**Rear shock absorber for a road motorcycle family**

**Who needs it and why**
- Riders who alternate between solo and two-up use, on good and bad roads.
- They want to set the spring and damping themselves. Our present offer cannot be adjusted and fades on long rough roads.

**What it is**
- One combined spring and damper unit between frame and swingarm.

**Fit to the machine**
- Mount centres 302 mm apart, fully extended.
- Each end sits between lugs 22 mm apart, on an M10 bolt with 20 kN clamp.
- Misalignment at each mount: 2° either way.
- Clear space round the unit's axis: 90 mm diameter. Beside the upper 80 mm, one side is clear to 65 mm from the axis and open sideways.
- A further space of 200 x 70 x 55 mm is free on the frame, about 150 mm from the upper mount. The machine supplies any strap there.

**Ride**
- At least 40 mm of travel before any end stop is felt.
- Spring rate 85 to 120 N/mm.
- Initial spring force adjustable from 500 N or less to 2 kN or more.
- Damping at 0.25 m/s: 0.8 to 1.2 kN in compression, 2.5 to 3.5 kN in rebound.
- Compression and rebound set separately, at least six felt settings each.
- No noticeable fade in an hour of rough road.

**Load and surroundings**
- Peak bump load 6 kN, without permanent set.
- Road spray, salt and grit; -10 to 40 °C outside, with the unit itself up to 80 °C.

**Business**
- 10,000 a year.
- Dry mass 4 kg or less.
- Factory cost 120 euros or less.

# The design

**What the loads come to**

The brief asks for 6 kN, but the spring can exceed that by itself. At full preload and full travel it is 71 mm short of its free length, so at 105 N/mm it pushes with 7.5 kN. Gas pressure on the rod adds almost 0.2 kN. I size the load path for 8 kN. The bump stop's push comes on top of the spring's, so at full preload an 8 kN load stops short of full travel.

The damper sets the other case. Rebound of 3.1 kN on the ring of oil between a 40 mm bore and a 14 mm rod (1,103 mm²) is 28 bar. I allow three times that for sharp hits, 85 bar, which pulls the rod with 9.4 kN.

**Where the rod's oil goes**

A 14 mm rod entering by 49 mm displaces 7.5 cm³, and something compressible must make room. Gas in contact with the oil would foam it, which is one cause of fade, so the two are kept apart.

A floating piston in the main tube is the simplest way. Even with only 33 cm³ of gas it takes 26 mm of tube plus about 12 mm of piston. Between the rod's end at full travel and the top cap there are 22 mm, and the compression adjuster would need room too. A 45 mm can fixed beside the 49 mm head of the body would reach 69.5 mm from the axis, where 65 mm is free.

So the can goes into the frame space, on a hose. It holds a nitrile bladder with about 65 cm³ of nitrogen at 10 bar, and full travel raises that to about 11 bar, or 14 bar at 80 °C before counting the oil's swelling. The can's head also gives the compression valve a place within the rider's reach.

**A spring that fits round the damper**

The spring has 11.5 mm wire, 80 mm outside diameter and 5.25 active turns: 81,000 x 11.5⁴ / (8 x 68.5³ x 5.25) = 105 N/mm. At 7.5 kN the corrected shear stress is about 1,070 MPa, which calls for peened and preset spring steel. A 10.5 mm wire at the same load would see about 1,400 MPa. At full preload and travel, 15 mm remain before the coils touch.

Its 57 mm bore settles the body: 40 mm bore, 48 mm outside and an M50 x 1.5 thread, with 3.5 mm a side left to the coils. Two notched steel rings on this thread set the preload and jam against each other. They cover 3 to 22 mm of preload.

At the lower end, a spring seat forged into the eye would mean unscrewing the eye from the rod, and disturbing the rebound needle, at every spring change. Instead a separate aluminium ring passes over the eye's 45 mm flange and rests on a wire ring in the flange's groove. The seat's skirt shuts the wire ring in. With the preload rings run right back the spring is about 7 mm slack, and a 4 mm lift frees the wire ring.

**Rod and piston**

The piston stack is clamped on an M10 post against the rod's shoulder. The nut's 12 kN presses on 63 mm² of shoulder, 190 MPa. A 12 mm rod would leave 24 mm² and 500 MPa, which crushes the S355 stop plate. That settles 14 mm. The rod is 42CrMo4, induction hardened, ground to 13.94 mm and chromed to 13.98.

Stacks of 0.15 mm shims shut the piston's ports, eleven on each side. Slow oil bypasses them through the bored rod, past a needle in a brass jet.

**An adjuster for each direction**

Rebound is set from the lower eye. A cross screw with a cone at 30° to its axis wedges the needle toward its jet; oil pressure returns it. Three turns at four clicks a turn give twelve settings. The screw's O-ring lies outboard of the detent and cone, so spray creeping in along the screw stays out of them.

Compression is set by a knob on the can. Its needle throttles slow oil and also loads a relief spring, so that four 1.5 mm ports open at about 8 to 20 bar (5.6 to 13.9 N on 7 mm²). Two turns give eight settings. A check washer over eight more ports lets oil back to the body.

**Mounts**

GE12 spherical bearings take the misalignment. Collars bring each 10 mm wide ball out to the 22 mm lug spacing, with a 10.1 mm bore for the bolt. O-rings on the collars keep grit out.

**What cost and 10,000 a year decide**

An aluminium body would save about 0.4 kg, but welding would soften it, so it needs a screwed and sealed cap. The mass limit is met without it, so cost decides for steel precision tube, with a forged cap and a turned hose boss arc-welded on, then zinc plated with the bore masked.

- Lower eye: forged 6061, quenched and aged to T6, then machined. It needs 7° of draft and stock on its seats.
- Spring seat: die cast, with draft and no undercuts.
- Reservoir: impact extruded, quenched and aged to T6, then machined, its ports reached from two sides.
- Rings, stop plate, shims and valve washers: blanked. End cap and valve guard: drawn.
- Piston: sintered, its ports along the pressing direction.
- Needles, collars, knob, valve plate and valve housing: turned from bar.
- Bladder and bump stop: moulded nitrile.

Bearings, guide bush, seals, O-rings, circlips, hose, charging valve and standard fasteners are bought.

**Order of assembly**

1. Weld and plate the body; fit the upper bearing and the two preload rings.
2. Build the compression valve, bladder and gas cap into the reservoir. Crimp the hose and bolt it to both ends.
3. Build the seal head and piston onto the rod. Insert them, sink the head 12 mm, fit its circlip, draw the head back and press on the end cap.
4. Add bump stop, lock nut, needle and the lower eye with its adjuster.
5. Evacuate, fill with oil through the bleed port at the top, and charge with nitrogen.
6. Fit the spring, its seat and the wire ring last.

**Check against the brief**

- Mounts: width, bore and tilt met; 22 mm wide, 10.1 mm bores, 2.5° of tilt. The 302 mm centres hold only with the top-out rubber unloaded: how far the spring squeezes it must be worked out, and its height raised to suit. The 20 kN clamp is to be tested: it puts about 320 MPa on the collars where they meet the ball. They are unhardened, so overtightening will mark them; if 20 kN does too, they must be hardened.
- Space: met; 80 mm over the spring (90 free), 58 mm out at the hose bolt (65), and about 174 x 62 x 45 mm for the reservoir with its fittings (200 x 70 x 55).
- Travel before an end stop: 41 mm as drawn against 40, then 8 mm of rubber crush to 49 mm. The tolerances that this 1 mm must cover are still to be added up. With the tube's mouth, seal head and piston 7 mm lower, only 34 mm would be free. Freeing 40 mm there with the same crush would cut the rubber above the lock nut from 21 to 15 mm and squeeze it by half.
- Spring rate: met, 105 N/mm (85 to 120).
- Initial force: met at the low end, 315 N against 500. The high end is 2.3 kN at 302 mm, but 3 mm of squeeze in the top-out rubber would take it below 2 kN.
- Damping forces: to be tested; about 1 and 3.1 kN estimated.
- Separate settings: the number is met, eight and twelve. The rebound needle also passes slow oil in compression, so how far the two are felt apart is to be tested; if too little, the rod's bypass needs a check valve.
- Fade: to be tested.
- Peak load: to be tested. At 8 kN the lower eye's neck, counted without its bosses, sees about 80 MPa at the adjuster bore; notch and fatigue are still to be worked out. The spring's 7.5 kN presses the wire ring on its groove with about 47 MPa.
- Spray, salt and temperature: to be tested.
- Dry mass: met, 3.3 kg against 4.
- Volume: the forged, cast, blanked and drawn pieces suit 10,000 a year.
- Cost: not costed; quotes must show whether 120 euros is kept. The welded steel body, blanked rings, drawn cap and cast seat serve it.

Weak spots:
- The 3.5 mm hose nipples keep the rod side filled in fast compression, but limit refill in rebound to an estimated 1 m/s, less with cold oil. The fastest rebound must be worked out, and the nipples bored wider if it is beyond that, with the gas pressure raised to keep the rod side filled.
- The web of the lower eye has sharp roots, which must be blended to R2 in the model and the die.
- The lower eye and reservoir depend on being quenched and aged to T6 after forming, so each batch is checked for hardness.

design.py (build123d, millimetres) builds the pieces and their assembly, and ends with product, the parts list, where each made piece names the folder of its shop programs. Its other words: bodies: what moves as one, the first standing still; joins: how the copies of a body hold; joints: a tree, each at 0 in the pose drawn; after: joints that move first; holds_by: the pair that keeps a setting, or hand, or load; flexible: thin and springy; stops: copies that meet at the end of a range; followers: pushed along until they touch; springs: their two ends; order: each copy with the way it comes from, and how far; show: about six seconds of the product at work; stands: false if it is held, hung or bolted down; mounted: what a wall, door or bench holds; part_of: the larger machine; seat: steadied by a rider; carries: the load of its use; yearly: how many are made in a year; spec: the ratings, loads, sizes and flows of such a product; tolerances: datums, sizes and fits that matter, by piece. Part 1 of 2:

FILE: design.py
"""Motorcycle rear shock absorber: coil-over monotube with a bladder reservoir on a hose."""
from math import cos, radians, sin, sqrt, tan

from build123d import *


# A profile is a list of (diameter, z); a third number is the radius of an arc that ends there, + if it turns left.
# A groove is (root diameter, from z, to z); a thread is (diameter, pitch, from z, to z).
PLAY, TIGHT = 0.05, 0.04  # running and press fits, taken on the shaft
EYE_CENTRES, STROKE = 302, 49
ROD_D, BORE = 14, 40
DRAFT, BLEND = 7, 2  # forgings
LEAD = 0.5 / tan(radians(30))  # length of an O-ring's lead-in per mm of diameter

# Mounts: spherical plain bearings ISO 12240-1 GE12, with collars for M10 bolts
EYE_D, EYE_W, EYE_CROWN, EYE_RAW_W, NECK_D = 31, 17, 3, 23, 16
BEARING_BORE, BEARING_D, BEARING_W, RACE_W, BEARING_BALL_D = 12, 22, 10, 7, 18
BEARING_SEAT = BEARING_D - 0.03  # press fit, P7
EYE_MOUTH_D = BEARING_SEAT + 0.8  # leads the race and the dust rings in
SNAP_RING = (22.7, 19.2, 1)  # SB22 as fitted: outside, hole, thickness; one each side of the race
SNAP_GROOVE_W = SNAP_RING[2] + 0.1
MOUNT_W, MOUNT_BORE, COLLAR_D, EYE_TILT = 22, 10.1, 20.5, 2.5
COLLAR_L = (MOUNT_W - BEARING_W) / 2
COLLAR = [(BEARING_BORE - 0.4, -4.8), (BEARING_BORE + 0.02, -4), (BEARING_BORE + 0.02, 0), (COLLAR_D, 0), (COLLAR_D, COLLAR_L)]
COLLAR_GROOVE = (18.6, 0.8, 3.4)  # dust seal

# Lower eye; z runs from its centre up the shock
FLANGE_D, FLANGE_Z, HUB_D, HUB_Z = 45, 47.5, 22, 56  # the flange's top and the hub
SEAT_Z, SEAT_WIRE = 45, 2.5  # wire ring DIN 7993 A45 in a round groove of the flange
BOSS_D, BOSS_X, ADJUSTER_Z, WEB_X, WEB_W = 13, 17, 26.5, 14.5, 12
EYE_STEM = [(NECK_D, 0), (NECK_D, SEAT_Z - 12), (23, SEAT_Z - 8, -4.1), (FLANGE_D - 4, SEAT_Z - 5.5), (FLANGE_D + 2, SEAT_Z - 2, 3.5), (FLANGE_D + 2, FLANGE_Z + 4)]
ROD_Z, ROD_BORE, NEEDLE_D, NEEDLE_WAY = 37, 3.8, 4, 4.5  # the rod is screwed home on a flat floor
EYE_THREAD = (ROD_D, 1, ROD_Z + 1.5, HUB_Z)

# Click adjusters: a ball, sprung with 8 N, drops from the spindle into four flutes of its bore
SPINDLE_BORE, CLICKS, FLUTE_D, FLUTE_R, FLUTE_L = 7, 4, 2, 3.2, 4
BALL_D, BALL_R, DETENT_D, DETENT_FLOOR = 2.5, 2.6, 2.6, -2.4
SPINDLE_D = SPINDLE_BORE - PLAY
DETENT_SPRING = dict(wire=0.45, outer=2.4, active_coils=4, free_length=4.4, fitted_length=BALL_R - BALL_D / 2 - DETENT_FLOOR)

# Rebound screw at mid setting; z runs along it from the shock's axis
# Its O-ring lies outermost and keeps spray from the keeper pin, the detent and the wedge
REBOUND_TURNS, WEDGE, SCREW_END, SCREW_NECK, SCREW_BALL_Z, SLOT_W = 3, 30, -18.5, 3, -5.8, 1
SCREW_THREAD, SCREW_TAP = (4, 0.7, 3, 10), (4, 0.7, 3.2, 13.2)
SCREW_TRAVEL, OVERRUN = REBOUND_TURNS / 2 * SCREW_THREAD[1], 0.8  # each way; spare travel inward, so that the needle's seat is the stop
WEDGE_Z = -NEEDLE_D / 2 * sin(radians(WEDGE)) - SCREW_TRAVEL - OVERRUN
WEDGE_END = WEDGE_Z + (SPINDLE_D - SCREW_NECK) / 2 / tan(radians(WEDGE))
PIN_D, PIN_X, PIN_Z = 2, -9.7, ADJUSTER_Z + SPINDLE_BORE / 2  # its hole goes through, for a punch
SCREW_SEAL, SCREW_KEEP = (6.5, -15.3, -13.3), (4.8, PIN_X - PIN_D / 2 - SCREW_TRAVEL - OVERRUN, PIN_X + PIN_D / 2 + SCREW_TRAVEL)
COUNTERBORE, COUNTERBORE_Z, FLUTE_END = 9, -10.3, -3.3
SCREW_HEAD_D = COUNTERBORE - 0.1
SCREW_BORE = [(COUNTERBORE + 0.8, -BOSS_X), (COUNTERBORE, 0.8 * LEAD - BOSS_X), (COUNTERBORE, COUNTERBORE_Z), (SPINDLE_BORE, COUNTERBORE_Z), (SPINDLE_BORE, SCREW_TAP[2])]
SCREW = [(SCREW_HEAD_D - 1, SCREW_END), (SCREW_HEAD_D, SCREW_END + 0.5), (SCREW_HEAD_D, SCREW_KEEP[1]), (SPINDLE_D, SCREW_KEEP[1]), (SPINDLE_D, WEDGE_Z), (SCREW_NECK, WEDGE_END),
         (SCREW_NECK, SCREW_THREAD[2] - 1), (SCREW_THREAD[0], SCREW_THREAD[2]), (SCREW_THREAD[0], SCREW_THREAD[3] - 0.5), (SCREW_NECK, SCREW_THREAD[3])]
NEEDLE_LIFT = SCREW_TRAVEL * tan(radians(WEDGE))

# Spring (105 N/mm), seat and rings
SPRING_Z, SPRING_PHASE = 60, 70
SPRING = dict(wire=11.5, outer=80, active_coils=5.25, free_length=170, fitted_length=162)
SPIGOT_D, SPIGOT_H = 56, 3  # centres the spring
SEAT_D, SEAT_FOOT_D, SEAT_SKIRT, SEAT_H, SEAT_WALL = 72, 52, 2.5, SPRING_Z - SEAT_Z, 7
SEAT_HOLE, SEAT_RIBS, RIB_W, RIB_R, CAST_DRAFT = FLANGE_D + 0.3, 8, 3.5, 24, 3
SEAT = [(SEAT_FOOT_D - 2, -SEAT_SKIRT), (SEAT_FOOT_D, 1 - SEAT_SKIRT, 1.3), (SEAT_D, SEAT_H - 2.5), (SEAT_D, SEAT_H)]
SEAT_INSIDE = [(SEAT_HOLE, 0), (SEAT_HOLE + 0.4, 3.5), (SEAT_HOLE + 2, 5.5, -3.5), (SEAT_D - 2 * SEAT_WALL, SEAT_H)]  # it passes over the flange
SEAT_RECESS = [(FLANGE_D + SEAT_WIRE + 0.5, -SEAT_SKIRT), (FLANGE_D + SEAT_WIRE + 0.1, 0), (FLANGE_D + 0.1, SEAT_WIRE / 2, SEAT_WIRE / 2)]  # shuts the wire ring in
SEAT_LIFT = SEAT_SKIRT + SEAT_WIRE / 2 + 0.2  # frees the wire ring
DRAIN_D, DRAIN_R, DRAIN_ANGLE = 2.5, 27, 205
RING_Z, RING_T, PRELOAD_RING_D, LOCK_RING_D, PRELOAD_RANGE = SPRING_Z + SPRING["fitted_length"], 5, 72, 66, (-5, 14)
NOTCHES, NOTCH_W, NOTCH_DEPTH, NOTCH_R = 8, 9, 3.5, 2.5

# Body; z runs from the mouth of the tube
TUBE_Z, TUBE_L, TUBE_D, HEAD_D = 127, 147, 48, 49
END_CAP_H, END_CAP_T, END_CAP_R, END_CAP_HOLE = 10, 2, 2, 16  # sheet, inner radius and hole
END_CAP = (TUBE_D, END_CAP_H, END_CAP_R + END_CAP_T, END_CAP_T, END_CAP_HOLE)
MOUTH_D, MOUTH_L = TUBE_D - 2 * END_CAP_T + 0.1, END_CAP_H - END_CAP_T + 0.5  # the end cap is pressed on and sits on its rounded nose
BODY_THREAD = (50, 1.5, 71, 118)
TUBE = [(MOUTH_D - 2 * END_CAP_R, 0), (MOUTH_D, END_CAP_R, END_CAP_R), (MOUTH_D, MOUTH_L), (TUBE_D, MOUTH_L), (TUBE_D, BODY_THREAD[2]),
        (BODY_THREAD[0], BODY_THREAD[2] + 1), (BODY_THREAD[0], BODY_THREAD[3])]
TUBE_HEAD = [(TUBE_D, BODY_THREAD[3]), (TUBE_D, BODY_THREAD[3] + 2.5), (HEAD_D, BODY_THREAD[3] + 2.5), (HEAD_D, TUBE_L)]
CLIP_WIRE, CLIP_ARC, CLIP_RAMP, TUBE_CLIP_Z, CAN_CLIP_Z = 2, 335, 2, 11, 4
CLIP_LOCK_D = BORE - CLIP_WIRE - 0.2  # a step inside each circlip locks it until the plug is pushed in
LEAD_IN = [(BORE + 1, 0), (BORE, 1.5)]
PORT_Z, PORT_ANGLE, PORT_D, PORT_FACE_D, PORT_FACE_R = 130, 17, 10, 18, 23  # hole and spot face
HOSE_BOSS_AF, HOSE_BOSS_L, HOSE_BOSS_SPIGOT, HOSE_BOSS_BORE = 14, 17, 2.5, 5
CAP_Z = TUBE_Z + TUBE_L - EYE_CENTRES  # the top cap's seam, from the upper eye
CAP_SPIGOT_D, CAP_SPIGOT_L = BORE - 0.1, 3
CAP_STEM = [(HEAD_D, CAP_Z - 8), (HEAD_D, CAP_Z + 3), (HEAD_D - 5, CAP_Z + 6.5, 4), (19, CAP_Z + 12.5), (NECK_D, CAP_Z + 15, -3), (NECK_D, 0)]
BLEED_X, BLEED_FACE_D, BLEED_THREAD = 16, 10, (5, 0.8, CAP_Z - CAP_SPIGOT_L, CAP_Z + 6.5)  # fill and bleed port at the oil's highest point
BLEED_WASHER, BLEED_HEAD, BLEED_L = (9, 5.2, 1), (9.5, 2.75), 8  # DIN 7603 and ISO 7380

# Seal head; z runs from its outer face
SEAL_HEAD_Z, SEAL_HEAD_L, SEAL_D, SEAL_H, WIPER_H, BUSH_D, BUSH_L, RECESS_D = TUBE_Z, 33, 22, 6, 4, 16, 15, 30
BUSH_END, SEAL_Z, RECESS_Z, CLIP_STEP = 20, 21.5, 28, TUBE_CLIP_Z + CLIP_WIRE / 2
SEAL_HEAD = [(CLIP_LOCK_D, 0), (CLIP_LOCK_D, CLIP_STEP), (BORE - 0.1, CLIP_STEP), (BORE - 0.1, SEAL_HEAD_L - 1), (BORE - 1.1, SEAL_HEAD_L)]
SEAL_HEAD_BORE = [(RECESS_D, SEAL_HEAD_L), (RECESS_D, RECESS_Z), (SEAL_D, RECESS_Z), (SEAL_D, SEAL_Z), (ROD_D + 0.3, SEAL_Z), (ROD_D + 0.3, BUSH_END)]  # a close land backs the seal
BUSH_SEAT = [(BUSH_D, BUSH_END), (BUSH_D, WIPER_H), (SEAL_D, WIPER_H), (SEAL_D, 0)]
SEAL_HEAD_GROOVE = (35.9, CLIP_STEP + 5, CLIP_STEP + 8.3)
SEAL_WASHER = (RECESS_D - 0.3, ROD_D + 1, 1.5)  # outside, hole, thickness
TOP_OUT_H, TOP_OUT_BORE, TOP_OUT_NOTCH = 10.5, 19, 4  # 90 Shore A
LOCK_NUT = (ROD_D, 21, 7)  # thread, across flats, height
BUMP_D, BUMP_H, BUMP_POCKET = 37, 36.5, HUB_Z + LOCK_NUT[2] - FLANGE_Z
BUMP = [(BUMP_D, 0), (BUMP_D, 20), (BUMP_D - 2, 23), (BUMP_D - 4, BUMP_H - 2), (BUMP_D - 8, BUMP_H, 2.2)]
BUMP_INSIDE = [(HUB_D + 4, 0), (HUB_D + 3, BUMP_POCKET), (ROD_D - 0.4, BUMP_POCKET), (ROD_D - 0.4, BUMP_H)]

# Piston and valves: about 1 kN in compression and 3.1 kN in rebound at 0.25 m/s
SHOULDER_Z = SEAL_HEAD_Z + RECESS_Z + SEAL_WASHER[2] + TOP_OUT_H
POST_D, SHIM_BORE, SHIM_T = 10, 10.1, 0.15
STOP_PLATE = (30, SHIM_BORE, 3)
COMPRESSION_SHIMS, REBOUND_SHIMS = [14, 14, 14, 22, 22, 28, 28, 34, 34, 34, 34], [34, 34, 34, 34, 28, 28, 28, 22, 22, 14, 14]
PISTON_D, PISTON_L, PISTON_HUB_D, LAND_H, LAND_W, PISTON_PORTS = 39.4, 14, 15, 1.5, 1.5, 3
COMPRESSION_PORT, REBOUND_PORT = (7, 12, 180), (4.5, 11, 0)  # diameter, radius, first angle
BAND_GROOVE, PISTON_GROOVE = (37, 2.9, 11.1), (34.5, 6, 8)
PISTON_Z = SHOULDER_Z + STOP_PLATE[2] + SHIM_T * len(COMPRESSION_SHIMS)
WASHER_Z = PISTON_Z + PISTON_L + SHIM_T * len(REBOUND_SHIMS)

# Rod and rebound needle; z runs from the rod's lower end
ROD_GROUND, CHROME = ROD_D - 0.06, 0.02  # plated and polished it is 13.98, the f7 that its bush asks for
POST_Z, POST_L, ROD_FOOT_L, PILOT_D, PILOT_L, BYPASS_D, GLAND_D, GLAND_L = SHOULDER_Z - ROD_Z, 33, 30, 12.5, 3.5, 3, NEEDLE_D + 0.1, 15
ROD_L, BYPASS_Z = POST_Z + POST_L, POST_Z - 4
FOOT_THREAD, POST_THREAD = (*EYE_THREAD[:2], PILOT_L, ROD_FOOT_L - 1), (POST_D, 1.25, ROD_L - 12, ROD_L)  # both run out, without a neck
ROD_FOOT = [(PILOT_D - 1, 0), (PILOT_D, 0.5), (PILOT_D, PILOT_L), (ROD_D, PILOT_L + 0.8), (ROD_D, ROD_FOOT_L)]
ROD_POST = [(ROD_GROUND, POST_Z - 1), (ROD_D - 0.5, POST_Z), (POST_D, POST_Z), (POST_D, ROD_L - 1), (POST_D - 2, ROD_L)]
GLAND = [(GLAND_D + 0.8, 0), (GLAND_D, 0.8 * LEAD), (GLAND_D, GLAND_L)]
JET_D, JET_L, JET_BORE, TIP_D, TIP_TAPER = 4.2, 26, 2.5, 1.2, 20
JET = [(JET_D - 0.1, 0), (JET_D - 0.1, JET_L - 6), (JET_D + 0.05, JET_L - 5), (JET_D + 0.05, JET_L)]  # pressed flush; tight only beyond the nut's loaded threads
JET_SEAT = [(JET_D + 0.6, ROD_L), (JET_D, ROD_L - 0.6 * LEAD), (JET_D, ROD_L - JET_L - 1)]
TIP_SLOPE = 0.5 / tan(radians(TIP_TAPER))  # length of a needle's point per mm of diameter
NEEDLE_HEAD_L, NEEDLE_SHANK_D, NEEDLE_STEM_D, NEEDLE_GROOVE = 16, 3.5, 2.8, (2.5, 11, 12.4)
NEEDLE_Z = ADJUSTER_Z + SPINDLE_D / 2 + WEDGE_Z * tan(radians(WEDGE)) + NEEDLE_D / 2 / cos(radians(WEDGE))  # its dome lies on the wedge
NEEDLE_SEAT_Z = ROD_Z + ROD_L - JET_L - NEEDLE_LIFT - NEEDLE_Z
NEEDLE_DOME = [(0, -NEEDLE_D / 2), (NEEDLE_D, 0, NEEDLE_D / 2)]
NEEDLE_SHANK = [(NEEDLE_D, NEEDLE_HEAD_L), (NEEDLE_SHANK_D, NEEDLE_HEAD_L)]
NEEDLE_POINT = [(NEEDLE_SHANK_D, NEEDLE_SEAT_Z - 15), (NEEDLE_STEM_D, NEEDLE_SEAT_Z - 14), *[(d, NEEDLE_SEAT_Z + (JET_BORE - d) * TIP_SLOPE) for d in (NEEDLE_STEM_D, TIP_D)]]

# Hose line: M10 x 1 banjos on copper washers DIN 7603
BANJO_D, BANJO_W, BANJO_BORE, BANJO_NECK_D, BANJO_NECK_Z, OIL_WAY = 16, 9, 10.1, 7.5, 15, 3.5
BANJO_GROOVE = (12, 4.5)  # diameter, width; leads the oil round the bolt
COPPER = (13.5, 10.2, 1)
HOSE_D, HOSE_BORE, GUARD_D, GUARD_RIB_D, GUARD_PITCH, GUARD_ENDS = 12, 6, 14, 16.5, 6, (15, 36)
FERRULE_D, FERRULE_L, FERRULE_FLOOR, CRIMP, CRIMPS, CRIMP_W = 14.5, 22, 2, 0.8, (10.5, 17.5), 4.5
LOCK_GROOVE, LOCK_COLLAR_D = (HOSE_BORE, BANJO_NECK_Z, BANJO_NECK_Z + FERRULE_FLOOR), 7  # the ferrule's floor is swaged in behind the collar
NIPPLE_D, NIPPLE_Z, BARBS, BARB_L = 6.6, LOCK_GROOVE[2] + 1, 5, 3.8  # it backs the hose to the ferrule's mouth
FERRULE_BLANK = (15, 12.6, 7.1)  # outside, bore and hole before the dies close it over its whole length
BOLT_AF, BOLT_HEAD_H, BOLT_L, BOLT_BORE, BOLT_DRILL_L = 13, 7, 21, 4.5, 17.5
BOLT_THREAD, BOLT_WAIST = (10, 1, -BOLT_L, -10), (8.2, -7.7, -3.3)
BOLT_HEAD = [(BOLT_AF + 1.5, 0), (BOLT_AF + 1.5, BOLT_HEAD_H - 1.2), (BOLT_AF - 1, BOLT_HEAD_H)]
BANJO_BALL = [(0, -BANJO_D / 2), (BANJO_D, 0, BANJO_D / 2)]
BANJO_STEM = [(BANJO_NECK_D, sqrt(BANJO_D ** 2 - BANJO_NECK_D ** 2) / 2, BANJO_D / 2), (BANJO_NECK_D, BANJO_NECK_Z), (LOCK_COLLAR_D, BANJO_NECK_Z),
              (LOCK_COLLAR_D, NIPPLE_Z), (HOSE_BORE, NIPPLE_Z), *[p for k in range(BARBS) for p in ((NIPPLE_D, NIPPLE_Z + 1 + k * BARB_L), (HOSE_BORE, NIPPLE_Z + (k + 1) * BARB_L))]]
BANJO_OFFSET = COPPER[2] + BANJO_W / 2
BOSS_THREAD = (*BOLT_THREAD[:2], HOSE_BOSS_L - 13, HOSE_BOSS_L)

# Reservoir, with oil round the bladder and nitrogen at 10 bar in it; z runs from its mouth
CAN_D, CAN_L, CAN_R, CAN_BORE, CAN_FLOOR = 45, 118, 4, 38.5, 111
BLOCK_L, BLOCK_W, BLOCK_TOP, BLOCK_R, BLOCK_EDGE, BLOCK_BLEND, VALVE_Z = 32, 21, 139, 2, 1.5, 2, 128.5
CAN = [(CAN_D - 1, 0), (CAN_D, 0.5), (CAN_D, CAN_L - CAN_R), (CAN_D - 2 * CAN_R, CAN_L, CAN_R)]
VALVE_GUARD_D, VALVE_GUARD_H, VALVE_GUARD_R, VALVE_GUARD_T, VALVE_GUARD_HOLE = 25, 16, 5, 1, 3  # pulled off by hand for charging
VALVE_GUARD_GAP = 0.3  # under its trimmed rim
VALVE_GUARD = (VALVE_GUARD_D, VALVE_GUARD_H, VALVE_GUARD_R, VALVE_GUARD_T, VALVE_GUARD_HOLE)
BEAD_BORE, BEAD_W, BLADDER_D, BLADDER_L, BLADDER_T, BLADDER_R = 32, 4.5, 37, 85, 1.5, 14
BLADDER = [(BLADDER_D + 0.5, 0), (BLADDER_D + 0.5, BEAD_W, 2.8), (BLADDER_D, BEAD_W + 1), (BLADDER_D, BLADDER_L - BLADDER_R), (BLADDER_D - 2 * BLADDER_R, BLADDER_L, BLADDER_R)]
BLADDER_INSIDE = [(BEAD_BORE - 0.8, 0), (BEAD_BORE - 0.8, BEAD_W), (BLADDER_D - 2 * BLADDER_T, BEAD_W + 1), (BLADDER_D - 2 * BLADDER_T, BLADDER_L - BLADDER_R),
                  (BLADDER_D - 2 * BLADDER_R, BLADDER_L - BLADDER_T, BLADDER_R - BLADDER_T)]
GAS_CAP_Z, GAS_CAP_L, GAS_CAP_FLANGE, GAS_CAP_GROOVE = 2.5, 22, 4, (BEAD_BORE, 13, 19.5)
GAS_CAP_STEP = CAN_CLIP_Z + CLIP_WIRE / 2 - GAS_CAP_Z
GAS_CAP = [(CLIP_LOCK_D, 0), (CLIP_LOCK_D, GAS_CAP_STEP), (BORE - 0.1, GAS_CAP_STEP), (BORE - 0.1, GAS_CAP_STEP + GAS_CAP_FLANGE), (CAN_BORE - 0.2, GAS_CAP_STEP + GAS_CAP_FLANGE),
           (CAN_BORE - 0.2, GAS_CAP_GROOVE[1]), (BEAD_BORE + 1.8, GAS_CAP_GROOVE[1]), (BEAD_BORE + 1.8, GAS_CAP_L - 1.5), (BEAD_BORE, GAS_CAP_L)]
WELL_D, WELL_L, GUARD_GROOVE = VALVE_GUARD_D + 0.3, 6.5, (VALVE_GUARD_D + 2.5, 1.5, 3.5)  # takes the charging valve, and the guard in an O-ring
CHARGING_L, CHARGING_STEM, VALVE_CAP = 11, (7.7, 0.794, 4, 11), (10, 8.5, 6)  # ISO 4570 8V1; the cap's outside, length and thread
CAN_STEP = GAS_CAP_Z + 2 * GAS_CAP_STEP + GAS_CAP_FLANGE + 0.5  # the cap is pushed in to free its circlip
CAN_MOUTH = [*LEAD_IN, (BORE, CAN_STEP), (CAN_BORE, CAN_STEP + 3)]  # a ramp squeezes the bladder's bead

# Compression valve at mid setting; z runs through the block from the reservoir's axis to the knob
# Slow oil passes the needle, fast oil lifts the relief washer (8 to 20 bar, as the knob loads its spring), and the check washer lets it back
VALVE_BORE, CHAMBER_D, CHAMBER_Z, PLATE_Z, PLATE_T, NOZZLE_D, NOZZLE_L = 15, 11, -6, -1.5, 2, 4, 4
PLATE = [(VALVE_BORE - PLAY - 0.4, 0), (VALVE_BORE - PLAY, 0.2), (VALVE_BORE - PLAY, PLATE_T), (NOZZLE_D, PLATE_T), (NOZZLE_D, PLATE_T + NOZZLE_L)]
PLATE_PORT_D, RELIEF_PORTS, REFILL_PORTS = 1.5, (3.15, 4, 45), (5.3, 8, 22.5)  # radius, count, first angle
CHECK_WASHER, CHECK_LIFT, RELIEF_WASHER, RELIEF_LIFT = (13, 8.4, 0.3), 0.5, (8.6, NOZZLE_D + 0.1, 0.5), 0.4
CHECK_SEAT_D, CHECK_STOP_Z = 13.2, PLATE_Z - CHECK_WASHER[2] - CHECK_LIFT

CHECK_SPRING = dict(wire=0.6, outer=10.8, active_coils=2, free_length=5.2, fitted_length=PLATE_Z - CHECK_WASHER[2] - CHAMBER_Z)

HOUSING_Z, HOUSING_NOSE_D, HOUSING_FLOOR, HOUSING_END, HOUSING_NECK_D = PLATE_Z + PLATE_T, 13.5, 8, 22, 11
HOUSING_AF, HOUSING_HEX_Z = 12, BLOCK_L / 2 + 3
SEAL_BORE, SEAL_BORE_Z, HOUSING_GROOVE = 17, 12.3, (14.5, 12.5, 14.8)  # the O-ring follows the thread in, and never crosses it
HOUSING_THREAD, BLOCK_THREAD = (16, 1, 6.5, HOUSING_GROOVE[1]), (16, 1, 4.5, SEAL_BORE_Z)
HOUSING = [(HOUSING_NOSE_D, HOUSING_Z), (HOUSING_NOSE_D, HOUSING_THREAD[2] - 1), (HOUSING_THREAD[0], HOUSING_THREAD[2] + 0.2), (HOUSING_THREAD[0], HOUSING_GROOVE[2]),
           (SEAL_BORE - 0.1, HOUSING_GROOVE[2]), (SEAL_BORE - 0.1, BLOCK_L / 2)]
HOUSING_NECK = [(HOUSING_AF + 1.5, BLOCK_L / 2), (HOUSING_AF + 1.5, HOUSING_HEX_Z), (HOUSING_NECK_D, HOUSING_HEX_Z), (HOUSING_NECK_D, HOUSING_END)]
PASSAGE_D, PASSAGE_X, OIL_SLOT_W, OIL_SLOT_H = 3.5, 2.5, 4, 3
SPINDLE_COLLAR_D = 10
HOUSING_CUPS = [(11.5, HOUSING_Z + OIL_SLOT_H), (SPINDLE_COLLAR_D + 0.4, HOUSING_FLOOR)]  # diameter, floor
KNOB_TURNS, SPINDLE_THREAD, HOUSING_TAP = 2, (9, 0.75, 8.5, 11.7), (9, 0.75, HOUSING_FLOOR, 13.4)  # its crests clear the spindle's O-ring
SPINDLE_LEAD_IN = [(SPINDLE_BORE + 1, HOUSING_TAP[3]), (SPINDLE_BORE, HOUSING_TAP[3] + LEAD)]
KNOB_TRAVEL = KNOB_TURNS / 2 * SPINDLE_THREAD[1]  # each way
SPINDLE_COLLAR_Z, SPINDLE_GROOVE, SPINDLE_BALL_Z = HOUSING_FLOOR - KNOB_TRAVEL, (4.5, 15, 17), HOUSING_END - FLUTE_L / 2
SPINDLE_RELIEF, STUB_D, STUB_Z, STUB_L = (SPINDLE_THREAD[0] - 1.1, SPINDLE_COLLAR_Z, SPINDLE_THREAD[2]), 4, HOUSING_END + 1, 4
KNOB_D, KNOB_Z, KNOB_L, KNOB_SKIRT_D = 14, HOUSING_HEX_Z + 1, 7, HOUSING_NECK_D + 0.4
SPINDLE_TIP = [*[(d, HOUSING_Z + NOZZLE_L + KNOB_TRAVEL - (JET_BORE - d) * TIP_SLOPE) for d in (TIP_D, 3)], (3, SPINDLE_COLLAR_Z - 1), (SPINDLE_COLLAR_D, SPINDLE_COLLAR_Z - 1)]
SPINDLE = [(SPINDLE_COLLAR_D, SPINDLE_COLLAR_Z), (SPINDLE_THREAD[0], SPINDLE_COLLAR_Z), (SPINDLE_THREAD[0], SPINDLE_THREAD[3] - 0.5), (SPINDLE_THREAD[0] - 1, SPINDLE_THREAD[3]), (SPINDLE_D, SPINDLE_THREAD[3]),
           (SPINDLE_D, STUB_Z), (STUB_D + TIGHT, STUB_Z), (STUB_D + TIGHT, STUB_Z + STUB_L - 0.2), (STUB_D - 0.3, STUB_Z + STUB_L)]  # the stub is knurled
RELIEF_Z = HOUSING_Z + RELIEF_WASHER[2]
RELIEF_SPRING = dict(wire=0.8, outer=8, active_coils=2, free_length=7, fitted_length=SPINDLE_TIP[-1][1] - RELIEF_Z)
KNOB = [(KNOB_D, KNOB_Z), (KNOB_D, KNOB_Z + KNOB_L - 1), (KNOB_D - 2, KNOB_Z + KNOB_L, 1)]

ROLL, CAN_YAW, UPPER_SWIVEL, LOWER_SWIVEL = 8, 7.5, 15, 12
CAN_AT, HOSE_THROUGH = (213.5, -34, CAN_D / 2), [(102, 257, 66), (152, 196, 45)]
SHOCK = Pos(0, 0, SPRING["outer"] / 2) * Rot(-90, 0, 0) * Rot(0, 0, ROLL)
RESERVOIR = Pos(CAN_AT) * Rot(0, 0, CAN_YAW) * Rot(-90, 0, 0)
ACROSS = Rot(0, 90, 0)
ADJUSTER = SHOCK * Pos(0, 0, ADJUSTER_Z) * ACROSS
VALVE = RESERVOIR * Pos(0, 0, VALVE_Z) * ACROSS
BODY = SHOCK * Pos(0, 0, TUBE_Z) * Rot(0, 0, -PORT_ANGLE)
HOSE_BOSS = BODY * Pos(0, -PORT_FACE_R, PORT_Z) * Rot(90, 0, 0)
PORTS = [HOSE_BOSS * Pos(0, 0, HOSE_BOSS_L) * Rot(0, 0, UPPER_SWIVEL), VALVE * Pos(0, 0, -BLOCK_L / 2) * Rot(0, 180, 0) * Rot(0, 0, -LOWER_SWIVEL)]
BANJOS = [port * Pos(0, 0, BANJO_OFFSET) * ACROSS for port in PORTS]
BASE = (Align.CENTER, Align.CENTER, Align.MIN)


def point(place, z=0, x=0, y=0):
    return (place * Pos(x, y, z)).position


def way(place, z=1, x=0, y=0):
    return point(place, z, x, y) - point(place)


def half(profile):
    """The section between a profile and the Z axis."""
    corners = [(0, profile[0][1]), *profile, (0, profile[-1][1]), (0, profile[0][1])]
    with BuildSketch(Plane.XZ) as section:
        with BuildLine():
            for a, b in zip(corners, corners[1:]):
                ends = (a[0] / 2, a[1]), (b[0] / 2, b[1])
                if len(b) > 2:
                    RadiusArc(*ends, -b[2])
                elif ends[0] != ends[1]:
                    Line(*ends)
        make_face()
    return section.sketch


def bore(profile):
    revolve(half(profile), Axis.Z, mode=Mode.SUBTRACT)


def band(inside, outside, z0, z1):
    """The section of a plain ring about Z."""
    with BuildSketch(Plane.XZ) as section:
        with Locations((inside / 2, z0)):
            Rectangle((outside - inside) / 2, z1 - z0, align=Align.MIN)
    return section.sketch


def groove(root, z0, z1):
    revolve(band(root, root + 12, z0, z1), Axis.Z, mode=Mode.SUBTRACT)


def drilled(d, z0, z1, flat=False):
    """The profile of a hole from z0 to z1, with the point of a 140 degree drill beyond."""
    return [(d, z0), (d, z1)] + ([] if flat else [(0, z1 + (1 if z1 > z0 else -1) * d / 2 * tan(radians(20)))])


def tapped(thread, deeper, down=True):
    """The profile of a blind tapped hole, with the core hole going on beyond the thread."""
    d, pitch, z0, z1 = thread
    mouth, end = (z1, z0) if down else (z0, z1)
    return [(d, mouth), (d, end), *drilled(core(thread), end, end + (-deeper if down else deeper))]


def core(thread):
    return thread[0] - thread[1]


def clip_groove(z):
    """The profile of a circlip's groove; a ramp leads the seal out of its far side."""
    end = z + CLIP_WIRE / 2 + 0.2
    return [(BORE + CLIP_WIRE, z - CLIP_WIRE / 2), (BORE + CLIP_WIRE, end), (BORE, end + CLIP_RAMP)]


def wedge(z0, z1):
    """Stock over a forging's end face: z0 at the rim, rising toward z1 at the parting."""
    ridge = z0 + (1 if z1 > z0 else -1) * HEAD_D / 2 * tan(radians(DRAFT))
    with BuildSketch(Plane.YZ) as section:
        Polygon((-HEAD_D / 2 - 1, z0), (0, ridge), (HEAD_D / 2 + 1, z0), (HEAD_D / 2 + 1, z1), (-HEAD_D / 2 - 1, z1), align=None)
    return section.sketch


def drafted(half_width, reach):
    """A plan that is widest at the parting, y = 0."""
    narrow = half_width - reach * tan(radians(DRAFT))
    with BuildSketch() as plan:
        Polygon((half_width, 0), (narrow, reach), (-narrow, reach), (-half_width, 0), (-narrow, -reach), (narrow, -reach), align=None)
    return plan.sketch


def forged_eye():
    side, rim = EYE_RAW_W / 2, EYE_D / 2 - EYE_CROWN
    with BuildPart() as eye:
        with BuildSketch():
            with BuildLine():
                ThreePointArc((-side, rim), (0, EYE_D / 2), (side, rim))
                Polyline((side, rim), (side, 0), (-side, 0), (-side, rim))
            make_face()
        revolve(axis=Axis.X)
        extrude(drafted(side - 0.2, EYE_D), EYE_D, both=True, mode=Mode.INTERSECT)
    return eye.part


def finish_eye():
    """Faces both cheeks of an eye, bores and chamfers its bearing seat and grooves it for the snap rings."""
    with Locations(Plane.YZ.offset(EYE_W / 2), Plane.YZ.offset(-EYE_W / 2).reverse()):
        Cylinder(EYE_D / 2 + 0.5, EYE_W, align=BASE, mode=Mode.SUBTRACT)
        Cone(BEARING_BALL_D / 2, EYE_MOUTH_D / 2, (EYE_MOUTH_D - BEARING_BALL_D) * LEAD, align=(Align.CENTER, Align.CENTER, Align.MAX), mode=Mode.SUBTRACT)
    Cylinder(BEARING_SEAT / 2, EYE_RAW_W, rotation=(0, 90, 0), mode=Mode.SUBTRACT)
    with Locations(Plane.YZ.offset(RACE_W / 2), Plane.YZ.offset(-RACE_W / 2).reverse()):
        Cylinder(SNAP_RING[0] / 2, SNAP_GROOVE_W, align=BASE, mode=Mode.SUBTRACT)


def lower_eye_forging():
    with BuildPart() as bosses:
        with Locations((0, 0, ADJUSTER_Z)):
            Cylinder(BOSS_D / 2, 3 * BOSS_X, rotation=(0, 90, 0))
        extrude(drafted(BOSS_X + 1.5, BOSS_D), HUB_Z, dir=(0, 0, 1), mode=Mode.INTERSECT)
    with BuildPart() as forging:
        revolve(half(EYE_STEM), Axis.Z)
        extrude(wedge(FLANGE_Z + 0.6, HUB_Z), FLANGE_D, both=True, mode=Mode.SUBTRACT)
        revolve(half([(HUB_D + 18, FLANGE_Z), (HUB_D + 2, FLANGE_Z + 7, -8.5), (HUB_D + 2, 2 * HUB_Z)]), Axis.Z)
        extrude(wedge(HUB_Z - 1, 3 * HUB_Z), FLANGE_D, both=True, mode=Mode.SUBTRACT)
        add([forged_eye(), bosses.part])
        fillet(forging.edges().filter_by(GeomType.BSPLINE).filter_by_position(Axis.Z, EYE_D / 2 - EYE_CROWN, SEAT_Z), BLEND)
        with BuildSketch(Plane.XY.offset(ADJUSTER_Z)), Locations((-WEB_X / 2, 0)):
            RectangleRounded(WEB_X, WEB_W, 4.6)
        extrude(amount=SEAT_Z - ADJUSTER_Z - 3)
    return forging.part


def make_lower_eye():
    with BuildPart() as adjuster:
        revolve(half([*SCREW_BORE, *tapped(SCREW_TAP, 1.2, down=False)]), Axis.Z)
        with Locations((0, 0, COUNTERBORE_Z)), PolarLocations(FLUTE_R, CLICKS):
            Cylinder(FLUTE_D / 2, FLUTE_END - COUNTERBORE_Z, align=BASE)
        with Locations((0, 0, BOSS_X), Pos(0, 0, -BOSS_X) * Rot(180, 0, 0)):
            Cylinder(BOSS_D / 2 + 0.5, 3, align=BASE)
    with BuildPart() as eye:
        add(lower_eye_forging())
        finish_eye()
        revolve(half([(FLANGE_D, -EYE_D), (FLANGE_D, FLANGE_Z), (HUB_D, FLANGE_Z), (HUB_D, HUB_Z)]), Axis.Z, mode=Mode.INTERSECT)
        with Locations((0, 0, SEAT_Z)):
            Torus(FLANGE_D / 2, SEAT_WIRE / 2, mode=Mode.SUBTRACT)
        bore(tapped(EYE_THREAD, EYE_THREAD[2] - ROD_Z)[:-1])
        bore(drilled(NEEDLE_WAY, ROD_Z, ADJUSTER_Z))
        add(Pos(0, 0, ADJUSTER_Z) * ACROSS * adjuster.part, mode=Mode.SUBTRACT)
        with Locations((PIN_X, 0, PIN_Z)):
            Cylinder(PIN_D / 2, NECK_D, rotation=(90, 0, 0), mode=Mode.SUBTRACT)
    return eye.part


def top_cap_forging():
    with BuildPart() as forging:
        revolve(half(CAP_STEM), Axis.Z)
        extrude(wedge(CAP_Z - CAP_SPIGOT_L - 0.6, 2 * CAP_Z), HEAD_D, both=True, mode=Mode.SUBTRACT)
        add(forged_eye())
    return forging.part


def make_top_cap():
    with BuildPart() as cap:
        add(top_cap_forging())
        finish_eye()
        groove(CAP_SPIGOT_D, 2 * CAP_Z, CAP_Z)
        split(bisect_by=Plane.XY.offset(CAP_Z - CAP_SPIGOT_L))
        with Locations((BLEED_X, 0, BLEED_THREAD[3])):
            Cylinder(BLEED_FACE_D / 2, EYE_D, align=BASE, mode=Mode.SUBTRACT)
            Hole(BLEED_THREAD[0] / 2)
    return cap.part


def make_body_tube():
    with BuildPart() as tube:
        revolve(half(TUBE + TUBE_HEAD), Axis.Z)
        bore([*LEAD_IN, (BORE, TUBE_L)])
        bore(clip_groove(TUBE_CLIP_Z))
        with Locations(Pos(0, -PORT_FACE_R, PORT_Z) * Rot(90, 0, 0)):
            Cylinder(PORT_FACE_D / 2, 5, align=BASE, mode=Mode.SUBTRACT)
            Cylinder(PORT_D / 2, PORT_D, mode=Mode.SUBTRACT)
    return tube.part


def make_hose_boss():
    with BuildPart() as boss:
        with BuildSketch():
            RegularPolygon(HOSE_BOSS_AF / 2, 6, major_radius=False)
        extrude(amount=HOSE_BOSS_L)
        revolve(half([(HOSE_BOSS_AF + 3, 0), (HOSE_BOSS_AF + 3, HOSE_BOSS_L - 1), (HOSE_BOSS_AF - 0.5, HOSE_BOSS_L)]), Axis.Z, mode=Mode.INTERSECT)
        revolve(half(drilled(PORT_D - 0.1, -HOSE_BOSS_SPIGOT, 0, flat=True)), Axis.Z)
        bore(tapped(BOSS_THREAD, 2))
        Hole(HOSE_BOSS_BORE / 2)
    return boss.part


def ring_outline(d):
    with BuildSketch() as outline:
        Circle(d / 2)
        with PolarLocations(d / 2, NOTCHES):
            RectangleRounded(2 * NOTCH_DEPTH, NOTCH_W, NOTCH_R, mode=Mode.SUBTRACT)
    return outline.sketch


def make_lock_ring():
    with BuildPart() as ring:
        extrude(ring_outline(LOCK_RING_D), RING_T)
        Hole(BODY_THREAD[0] / 2)
    return ring.part


def make_preload_ring():
    with BuildPart() as ring:
        extrude(ring_outline(PRELOAD_RING_D), RING_T)
        revolve(half(drilled(SPIGOT_D, -SPIGOT_H, 0, flat=True)), Axis.Z)
        Hole(BODY_THREAD[0] / 2)
    return ring.part


def coil(spring):
    return washer(spring["outer"], spring["outer"] - 2 * spring["wire"], spring["fitted_length"])


def make_spring():
    return coil(SPRING)


def make_detent_spring():
    return coil(DETENT_SPRING)


def make_check_spring():
    return coil(CHECK_SPRING)


def make_relief_spring():
    return coil(RELIEF_SPRING)


def make_spring_seat():
    lean = tan(radians(CAST_DRAFT))
    with BuildPart() as seat:
        revolve(half(SEAT), Axis.Z)
        bore(SEAT_INSIDE)
        with BuildSketch(Plane.XY.offset(1)):  # ribs, whose tips centre the spring
            with PolarLocations((RIB_R + SPIGOT_D / 2) / 2, SEAT_RIBS):
                RectangleRounded(SPIGOT_D / 2 - RIB_R + 2 * SEAT_H * lean, RIB_W + 1, 1.5)
        ribs = extrude(amount=SEAT_H + SPIGOT_H - 1, taper=CAST_DRAFT, mode=Mode.PRIVATE)
        add(ribs & revolve(half([(SEAT_FOOT_D, 1), (SEAT_D, SEAT_H + SPIGOT_H)]), Axis.Z, mode=Mode.PRIVATE))
        bore(SEAT_RECESS)
        with BuildSketch(Plane.XY.offset(-SEAT_SKIRT)), PolarLocations(DRAIN_R, 1, DRAIN_ANGLE):
            Circle(DRAIN_D / 2)
        extrude(amount=SEAT_H + SEAT_SKIRT, taper=-CAST_DRAFT, mode=Mode.SUBTRACT)
    return seat.part


def make_rod():
    with BuildPart() as rod:
        revolve(half([*ROD_FOOT, (ROD_GROUND, ROD_FOOT_L), *ROD_POST]), Axis.Z)
        Hole(ROD_BORE / 2)
        bore(GLAND)
        bore(JET_SEAT)
        with Locations((0, 0, BYPASS_Z)):
            Cylinder(BYPASS_D / 2, ROD_D + 1, rotation=(0, 90, 0), mode=Mode.SUBTRACT)
    return rod.part


def turned(profile, *grooves, hole=0):
    with BuildPart() as piece:
        revolve(half(profile), Axis.Z)
        for each in grooves:
            groove(*each)
        if hole:
            bore(drilled(hole, profile[0][1], profile[-1][1], flat=True))
    return piece.part


def washer(outside, hole, thickness):
    with BuildPart() as piece:
        with BuildSketch():
            Circle(outside / 2)
            Circle(hole / 2, mode=Mode.SUBTRACT)
        extrude(amount=thickness)
    return piece.part


def make_rebound_needle():
    return turned(NEEDLE_DOME + NEEDLE_SHANK + NEEDLE_POINT, NEEDLE_GROOVE)


def make_jet():
    return turned(JET, hole=JET_BORE)


def make_collar():
    return turned(COLLAR, COLLAR_GROOVE, hole=MOUNT_BORE)


def detent_hole(z):
    with Locations(Pos(DETENT_FLOOR, 0, z) * ACROSS):
        Cylinder(DETENT_D / 2, SPINDLE_BORE, align=BASE, mode=Mode.SUBTRACT)


def make_rebound_screw():
    with BuildPart() as screw:
        add(turned(SCREW, SCREW_SEAL, SCREW_KEEP))
        detent_hole(SCREW_BALL_Z)
        with Locations((0, 0, SCREW_END)):
            Box(SLOT_W, COUNTERBORE, 2 * SLOT_W, mode=Mode.SUBTRACT)
    return screw.part

def make_seal_head():
    with BuildPart() as head:
        add(turned(SEAL_HEAD, SEAL_HEAD_GROOVE))
        bore(SEAL_HEAD_BORE + BUSH_SEAT)
    return head.part


def cup(d, h, r):
    return [(d, 0), (d, h - r), (d - 2 * r, h, r)]


def drawn_cup(d, h, r, t, hole):
    with BuildPart() as piece:
        revolve(half(cup(d, h, r)), Axis.Z)
        bore(cup(d - 2 * t, h - t, r - t))
        Hole(hole / 2)
    return piece.part


def make_end_cap():
    return drawn_cup(*END_CAP)


def make_valve_guard():
    return drawn_cup(*VALVE_GUARD)


def make_bump_stop():
    with BuildPart() as stop:
        revolve(half(BUMP), Axis.Z)
        bore(BUMP_INSIDE)
    return stop.part


def make_top_out_rubber():
    with BuildPart() as rubber:
        add(turned([(RECESS_D + 0.4, 0), (RECESS_D + 0.4, 3.5), (RECESS_D - 3, TOP_OUT_H)], hole=TOP_OUT_BORE))
        with Locations((0, 0, TOP_OUT_H)), PolarLocations(RECESS_D / 2, 4):  # oil ways to the bypass
            Box(RECESS_D / 2, TOP_OUT_NOTCH, TOP_OUT_NOTCH, mode=Mode.SUBTRACT)
    return rubber.part


def piston_blank(stock=0):
    """Every second port rises through a land on one face, where the shims shut it, and lies open on the other."""
    with BuildPart() as piston:
        with Locations((0, 0, PISTON_L / 2)):
            Cylinder(PISTON_D / 2, PISTON_L - 2 * LAND_H)
        for (d, r, angle), z, side in ((REBOUND_PORT, PISTON_L - LAND_H, 1), (COMPRESSION_PORT, LAND_H, -1)):
            with BuildSketch(Plane.XY.offset(z)):
                Circle(PISTON_HUB_D / 2)
                with PolarLocations(r / 2, PISTON_PORTS, angle):
                    SlotCenterToCenter(r, d + 2 * LAND_W)
            extrude(amount=side * (LAND_H + stock), taper=10)
        Hole(SHIM_BORE / 2)
        for d, r, angle in (REBOUND_PORT, COMPRESSION_PORT):
            with PolarLocations(r, PISTON_PORTS, angle):
                Hole(d / 2)
    return piston.part


def make_piston():
    with BuildPart() as piston:
        add(piston_blank())
        groove(*BAND_GROOVE)
        groove(*PISTON_GROOVE)
    return piston.part


def make_shim(d):
    return washer(d, SHIM_BORE, SHIM_T)


def make_stop_plate():
    return washer(*STOP_PLATE)


def make_seal_washer():
    return washer(*SEAL_WASHER)


def make_check_washer():
    return washer(*CHECK_WASHER)


def make_relief_washer():
    return washer(*RELIEF_WASHER)


def make_banjo():
    with BuildPart() as banjo:
        revolve(half(BANJO_BALL + BANJO_STEM), Axis.Z)
        groove(*LOCK_GROOVE)
        Box(BANJO_W, 2 * BANJO_D, 8 * BANJO_D, mode=Mode.INTERSECT)
        Cylinder(BANJO_BORE / 2, BANJO_D, rotation=(0, 90, 0), mode=Mode.SUBTRACT)
        Cylinder(BANJO_GROOVE[0] / 2, BANJO_GROOVE[1], rotation=(0, 90, 0), mode=Mode.SUBTRACT)
        bore(drilled(OIL_WAY, BANJO_STEM[-1][1], 3))
    return banjo.part


def make_banjo_bolt():
    d = BOLT_THREAD[0]
    with BuildPart() as bolt:
        with BuildSketch():
            RegularPolygon(BOLT_AF / 2, 6, major_radius=False)
        extrude(amount=BOLT_HEAD_H)
        revolve(half(BOLT_HEAD), Axis.Z, mode=Mode.INTERSECT)
        add(turned([(d - 1.6, -BOLT_L), (d, 0.8 - BOLT_L), (d, 0)], BOLT_WAIST))
        bore(drilled(BOLT_BORE, -BOLT_L, BOLT_DRILL_L - BOLT_L))
        with Locations((0, 0, -BANJO_OFFSET)):
            Cylinder(OIL_WAY / 2, d + 1, rotation=(0, 90, 0), mode=Mode.SUBTRACT)
    return bolt.part


def ferrule(outside, inside, hole, depth=0):
    """The ferrule, with its two waists pressed in by depth."""
    def wall(d):
        r = CRIMP_W ** 2 / 8 / depth + depth / 2 if depth else 0
        return [p for z in CRIMPS for p in ((d, z - CRIMP_W / 2), (d, z + CRIMP_W / 2, -r)) if depth] + [(d, FERRULE_L)]
    with BuildPart() as piece:
        revolve(half([(outside - 1, 0), (outside, 0.5), *wall(outside)]), Axis.Z)
        bore([(hole, 0), (hole, FERRULE_FLOOR), (inside, FERRULE_FLOOR), *wall(inside)])
    return piece.part


def make_ferrule():
    return ferrule(FERRULE_D, HOSE_D, LOCK_GROOVE[0], CRIMP)


def hose_line():
    """The hose's centre line between the mouths of the ferrules."""
    start, end = (point(banjo, BANJO_NECK_Z + FERRULE_L) for banjo in BANJOS)
    return Spline(start, *HOSE_THROUGH, end, tangents=[way(BANJOS[0]), way(BANJOS[1], -1)])


def make_hose():
    line = hose_line()
    path = Wire([Line(point(BANJOS[0], NIPPLE_Z), line @ 0), line, Line(line @ 1, point(BANJOS[1], NIPPLE_Z))])
    with BuildPart() as hose:
        with BuildSketch(Plane(path @ 0, z_dir=path % 0)):
            Circle(HOSE_D / 2)
            Circle(HOSE_BORE / 2, mode=Mode.SUBTRACT)
        sweep(path=path)
    return hose.part


def make_hose_guard():
    line = hose_line()
    ribs = int((line.length - sum(GUARD_ENDS)) / GUARD_PITCH)
    rings = [(GUARD_ENDS[0] + (k + share) * GUARD_PITCH, d) for k in range(ribs + 1) for share, d in ((0, GUARD_RIB_D), (0.25, GUARD_RIB_D), (0.6, GUARD_D))][:-1]
    with BuildPart() as guard:
        for along, d in rings:
            heading = line % (along / line.length)
            with BuildSketch(Plane(line @ (along / line.length), x_dir=heading.cross(Vector(0, 0, 1)), z_dir=heading)):
                Circle(d / 2)
        loft(ruled=True)
        with BuildSketch(Plane(line @ 0, z_dir=line % 0)):
            Circle(HOSE_D / 2)
        sweep(path=line, mode=Mode.SUBTRACT)
    return guard.part


def make_reservoir():
    with BuildPart() as ports:
        revolve(half([(BOLT_THREAD[0], -BLOCK_L / 2), (BOLT_THREAD[0], CHAMBER_Z), (CHAMBER_D, CHAMBER_Z), (CHAMBER_D, CHECK_STOP_Z),
                      *drilled(CHECK_SEAT_D, CHECK_STOP_Z, PLATE_Z, flat=True), *drilled(VALVE_BORE, PLATE_Z, BLOCK_THREAD[2], flat=True),
                      *drilled(BLOCK_THREAD[0], *BLOCK_THREAD[2:], flat=True), *drilled(SEAL_BORE, SEAL_BORE_Z, BLOCK_L / 2 - 0.8 * LEAD, flat=True),
                      (SEAL_BORE + 0.8, BLOCK_L / 2), (SEAL_BORE + 0.8, CAN_D / 2)]), Axis.Z)
    with BuildPart() as can:
        Cylinder(CAN_D, CAN_L, align=BASE)
        with BuildSketch(Plane.XY.offset(CAN_L)):
            RectangleRounded(BLOCK_L, BLOCK_W, BLOCK_R)
        extrude(amount=BLOCK_TOP - CAN_L)
        fillet(can.faces().filter_by(Plane.XY).sort_by(Axis.Z)[1].inner_wires()[0].edges(), BLOCK_BLEND)
        fillet(can.edges().group_by(Axis.Z)[-1], BLOCK_EDGE)
        revolve(half([*CAN, (CAN[-1][0], BLOCK_TOP)]), Axis.Z, mode=Mode.INTERSECT)
        bore([*CAN_MOUTH, *cup(CAN_BORE, CAN_FLOOR, CAN_R)[1:]])
        bore(clip_groove(CAN_CLIP_Z))
        add(Pos(0, 0, VALVE_Z) * ACROSS * ports.part, mode=Mode.SUBTRACT)
        with Locations((PASSAGE_X, 0, CAN_FLOOR)):
            Cylinder(PASSAGE_D / 2, VALVE_Z - CAN_FLOOR, align=BASE, mode=Mode.SUBTRACT)
    return can.part


def make_gas_cap():
    with BuildPart() as cap:
        add(turned(GAS_CAP, GAS_CAP_GROOVE, hole=BOLT_THREAD[0]))
        bore(drilled(WELL_D, 0, WELL_L, flat=True))
        bore(drilled(*GUARD_GROOVE, flat=True))
    return cap.part


def make_bladder():
    with BuildPart() as bladder:
        revolve(half(BLADDER), Axis.Z)
        bore(BLADDER_INSIDE)
    return bladder.part


def make_valve_plate():
    with BuildPart() as plate:
        add(turned(PLATE, hole=JET_BORE))
        for ports in (RELIEF_PORTS, REFILL_PORTS):
            with PolarLocations(*ports):
                Hole(PLATE_PORT_D / 2)
    return plate.part


def make_valve_housing():
    with BuildPart() as housing:
        add(turned(HOUSING + HOUSING_NECK, HOUSING_GROOVE, hole=SPINDLE_BORE))
        bore(SPINDLE_LEAD_IN)
        for d, floor in (*HOUSING_CUPS, (HOUSING_TAP[0], HOUSING_TAP[3])):
            bore(drilled(d, HOUSING_Z, floor, flat=True))
        with Locations((0, 0, HOUSING_Z)), PolarLocations(0, 2, 0, 180):  # oil ways
            Box(VALVE_BORE, OIL_SLOT_W, 2 * OIL_SLOT_H, mode=Mode.SUBTRACT)
        with Locations((0, 0, HOUSING_END)), PolarLocations(FLUTE_R, CLICKS):
            Cylinder(FLUTE_D / 2, 2 * FLUTE_L, mode=Mode.SUBTRACT)
        with Locations((0, 0, BLOCK_L / 2)), PolarLocations(HOUSING_AF / 2, 6):  # spanner hexagon
            Box(2, HOUSING_AF, HOUSING_END, align=(Align.MIN, Align.CENTER, Align.MIN), mode=Mode.SUBTRACT)
    return housing.part


def make_compression_needle():
    with BuildPart() as needle:
        add(turned(SPINDLE_TIP + SPINDLE, SPINDLE_RELIEF, SPINDLE_GROOVE))
        detent_hole(SPINDLE_BALL_Z)
    return needle.part


def make_knob():
    with BuildPart() as knob:
        add(turned(KNOB, hole=STUB_D))
        bore(drilled(KNOB_SKIRT_D, KNOB_Z, STUB_Z, flat=True))
    return knob.part


# Bought parts
def make_bearing_ball():
    shoulder = sqrt(BEARING_BALL_D ** 2 - BEARING_W ** 2)
    return turned([(shoulder, -BEARING_W / 2), (shoulder, BEARING_W / 2, BEARING_BALL_D / 2)], hole=BEARING_BORE)


def make_bearing_race():
    with BuildPart() as race:
        Cylinder(BEARING_D / 2, RACE_W)
        Sphere((BEARING_BALL_D + PLAY) / 2, mode=Mode.SUBTRACT)
    return race.part


def lip_seal(h):
    """A U-section ring whose lips look up and press on rod and housing."""
    with BuildPart() as seal:
        revolve(half([(SEAL_D, 0), (SEAL_D + 0.5, h - 0.5), (SEAL_D - 1, h)]), Axis.Z)
        bore([(ROD_D + 0.2, 0), (ROD_D - 0.6, h - 0.5), (ROD_D + 1, h)])
        revolve(band(ROD_D + 3, SEAL_D - 3, h / 2, h), Axis.Z, mode=Mode.SUBTRACT)
    return seal.part


def make_piston_band():
    with BuildPart() as strip:
        revolve(band(BAND_GROOVE[0], BORE - PLAY, BAND_GROOVE[1] + 0.1, BAND_GROOVE[2] - 0.1), Axis.Z, revolution_arc=359.5)
    return strip.part


def wire_ring(d, wire):
    with BuildPart() as clip:
        with BuildSketch(Plane.XZ), Locations((d / 2, 0)):
            Circle(wire / 2)
        revolve(axis=Axis.Z, revolution_arc=CLIP_ARC)
    return clip.part


def make_snap_ring():
    with BuildPart() as ring:
        revolve(band(SNAP_RING[1], SNAP_RING[0], 0, SNAP_RING[2]), Axis.Z, revolution_arc=CLIP_ARC)
    return ring.part


def nut(d, af, h):
    with BuildPart() as piece:
        with BuildSketch():
            RegularPolygon(af / 2, 6, major_radius=False)
        extrude(amount=h)
        revolve(half([(af, 0), (af * 1.16, af / 16), (af * 1.16, h - af / 16), (af, h)]), Axis.Z, mode=Mode.INTERSECT)
        Hole(d / 2)
    return piece.part


def make_charging_valve():
    d, _, root, tip = CHARGING_STEM
    with BuildPart() as valve:
        add(nut(BOLT_THREAD[0], 14, root))
        revolve(half([(BOLT_THREAD[0], -CHARGING_L), (BOLT_THREAD[0], root), (d, root), (d, tip)]), Axis.Z)
        bore(drilled(5, tip, tip - 2, flat=True))  # its core shuts the bore
        bore(drilled(3, -CHARGING_L, tip - 5, flat=True))
    return valve.part


def make_valve_cap():
    with BuildPart() as cap:
        revolve(half(cup(*VALVE_CAP[:2], 1)), Axis.Z)
        bore(drilled(CHARGING_STEM[0], 0, VALVE_CAP[2], flat=True))
    return cap.part


def make_bleed_screw():
    d, (head, h) = BLEED_THREAD[0], BLEED_HEAD
    with BuildPart() as screw:
        revolve(half([(d - 1.2, -BLEED_L), (d, 0.6 - BLEED_L), (d, 0), (head, 0), (head, 0.4), (3.8, h, 5)]), Axis.Z)
        with BuildSketch(Plane.XY.offset(h)):
            RegularPolygon(1.5, 6, major_radius=False)
        extrude(amount=-2, mode=Mode.SUBTRACT)
    return screw.part


def o_ring(inside, cord):
    return Torus((inside + cord) / 2, cord / 2)


def at(z):
    return SHOCK * Pos(0, 0, z)


def middle(ring_groove):
    return Pos(0, 0, (ring_groove[1] + ring_groove[2]) / 2)


FLIP = Rot(180, 0, 0)
EYES = [at(0) * ACROSS, at(EYE_CENTRES) * ACROSS]
COLLARS = [eye * side * Pos(0, 0, BEARING_W / 2) for eye in EYES for side in (Pos(), FLIP)]
DETENTS = [ADJUSTER * Pos(0, 0, SCREW_BALL_Z) * ACROSS, VALVE * Pos(0, 0, SPINDLE_BALL_Z) * ACROSS]
SHIMS = [(d, PISTON_Z + SHIM_T * k) for k, d in enumerate(COMPRESSION_SHIMS, -len(COMPRESSION_SHIMS))]
SHIMS += [(d, PISTON_Z + PISTON_L + SHIM_T * k) for k, d in enumerate(REBOUND_SHIMS)]
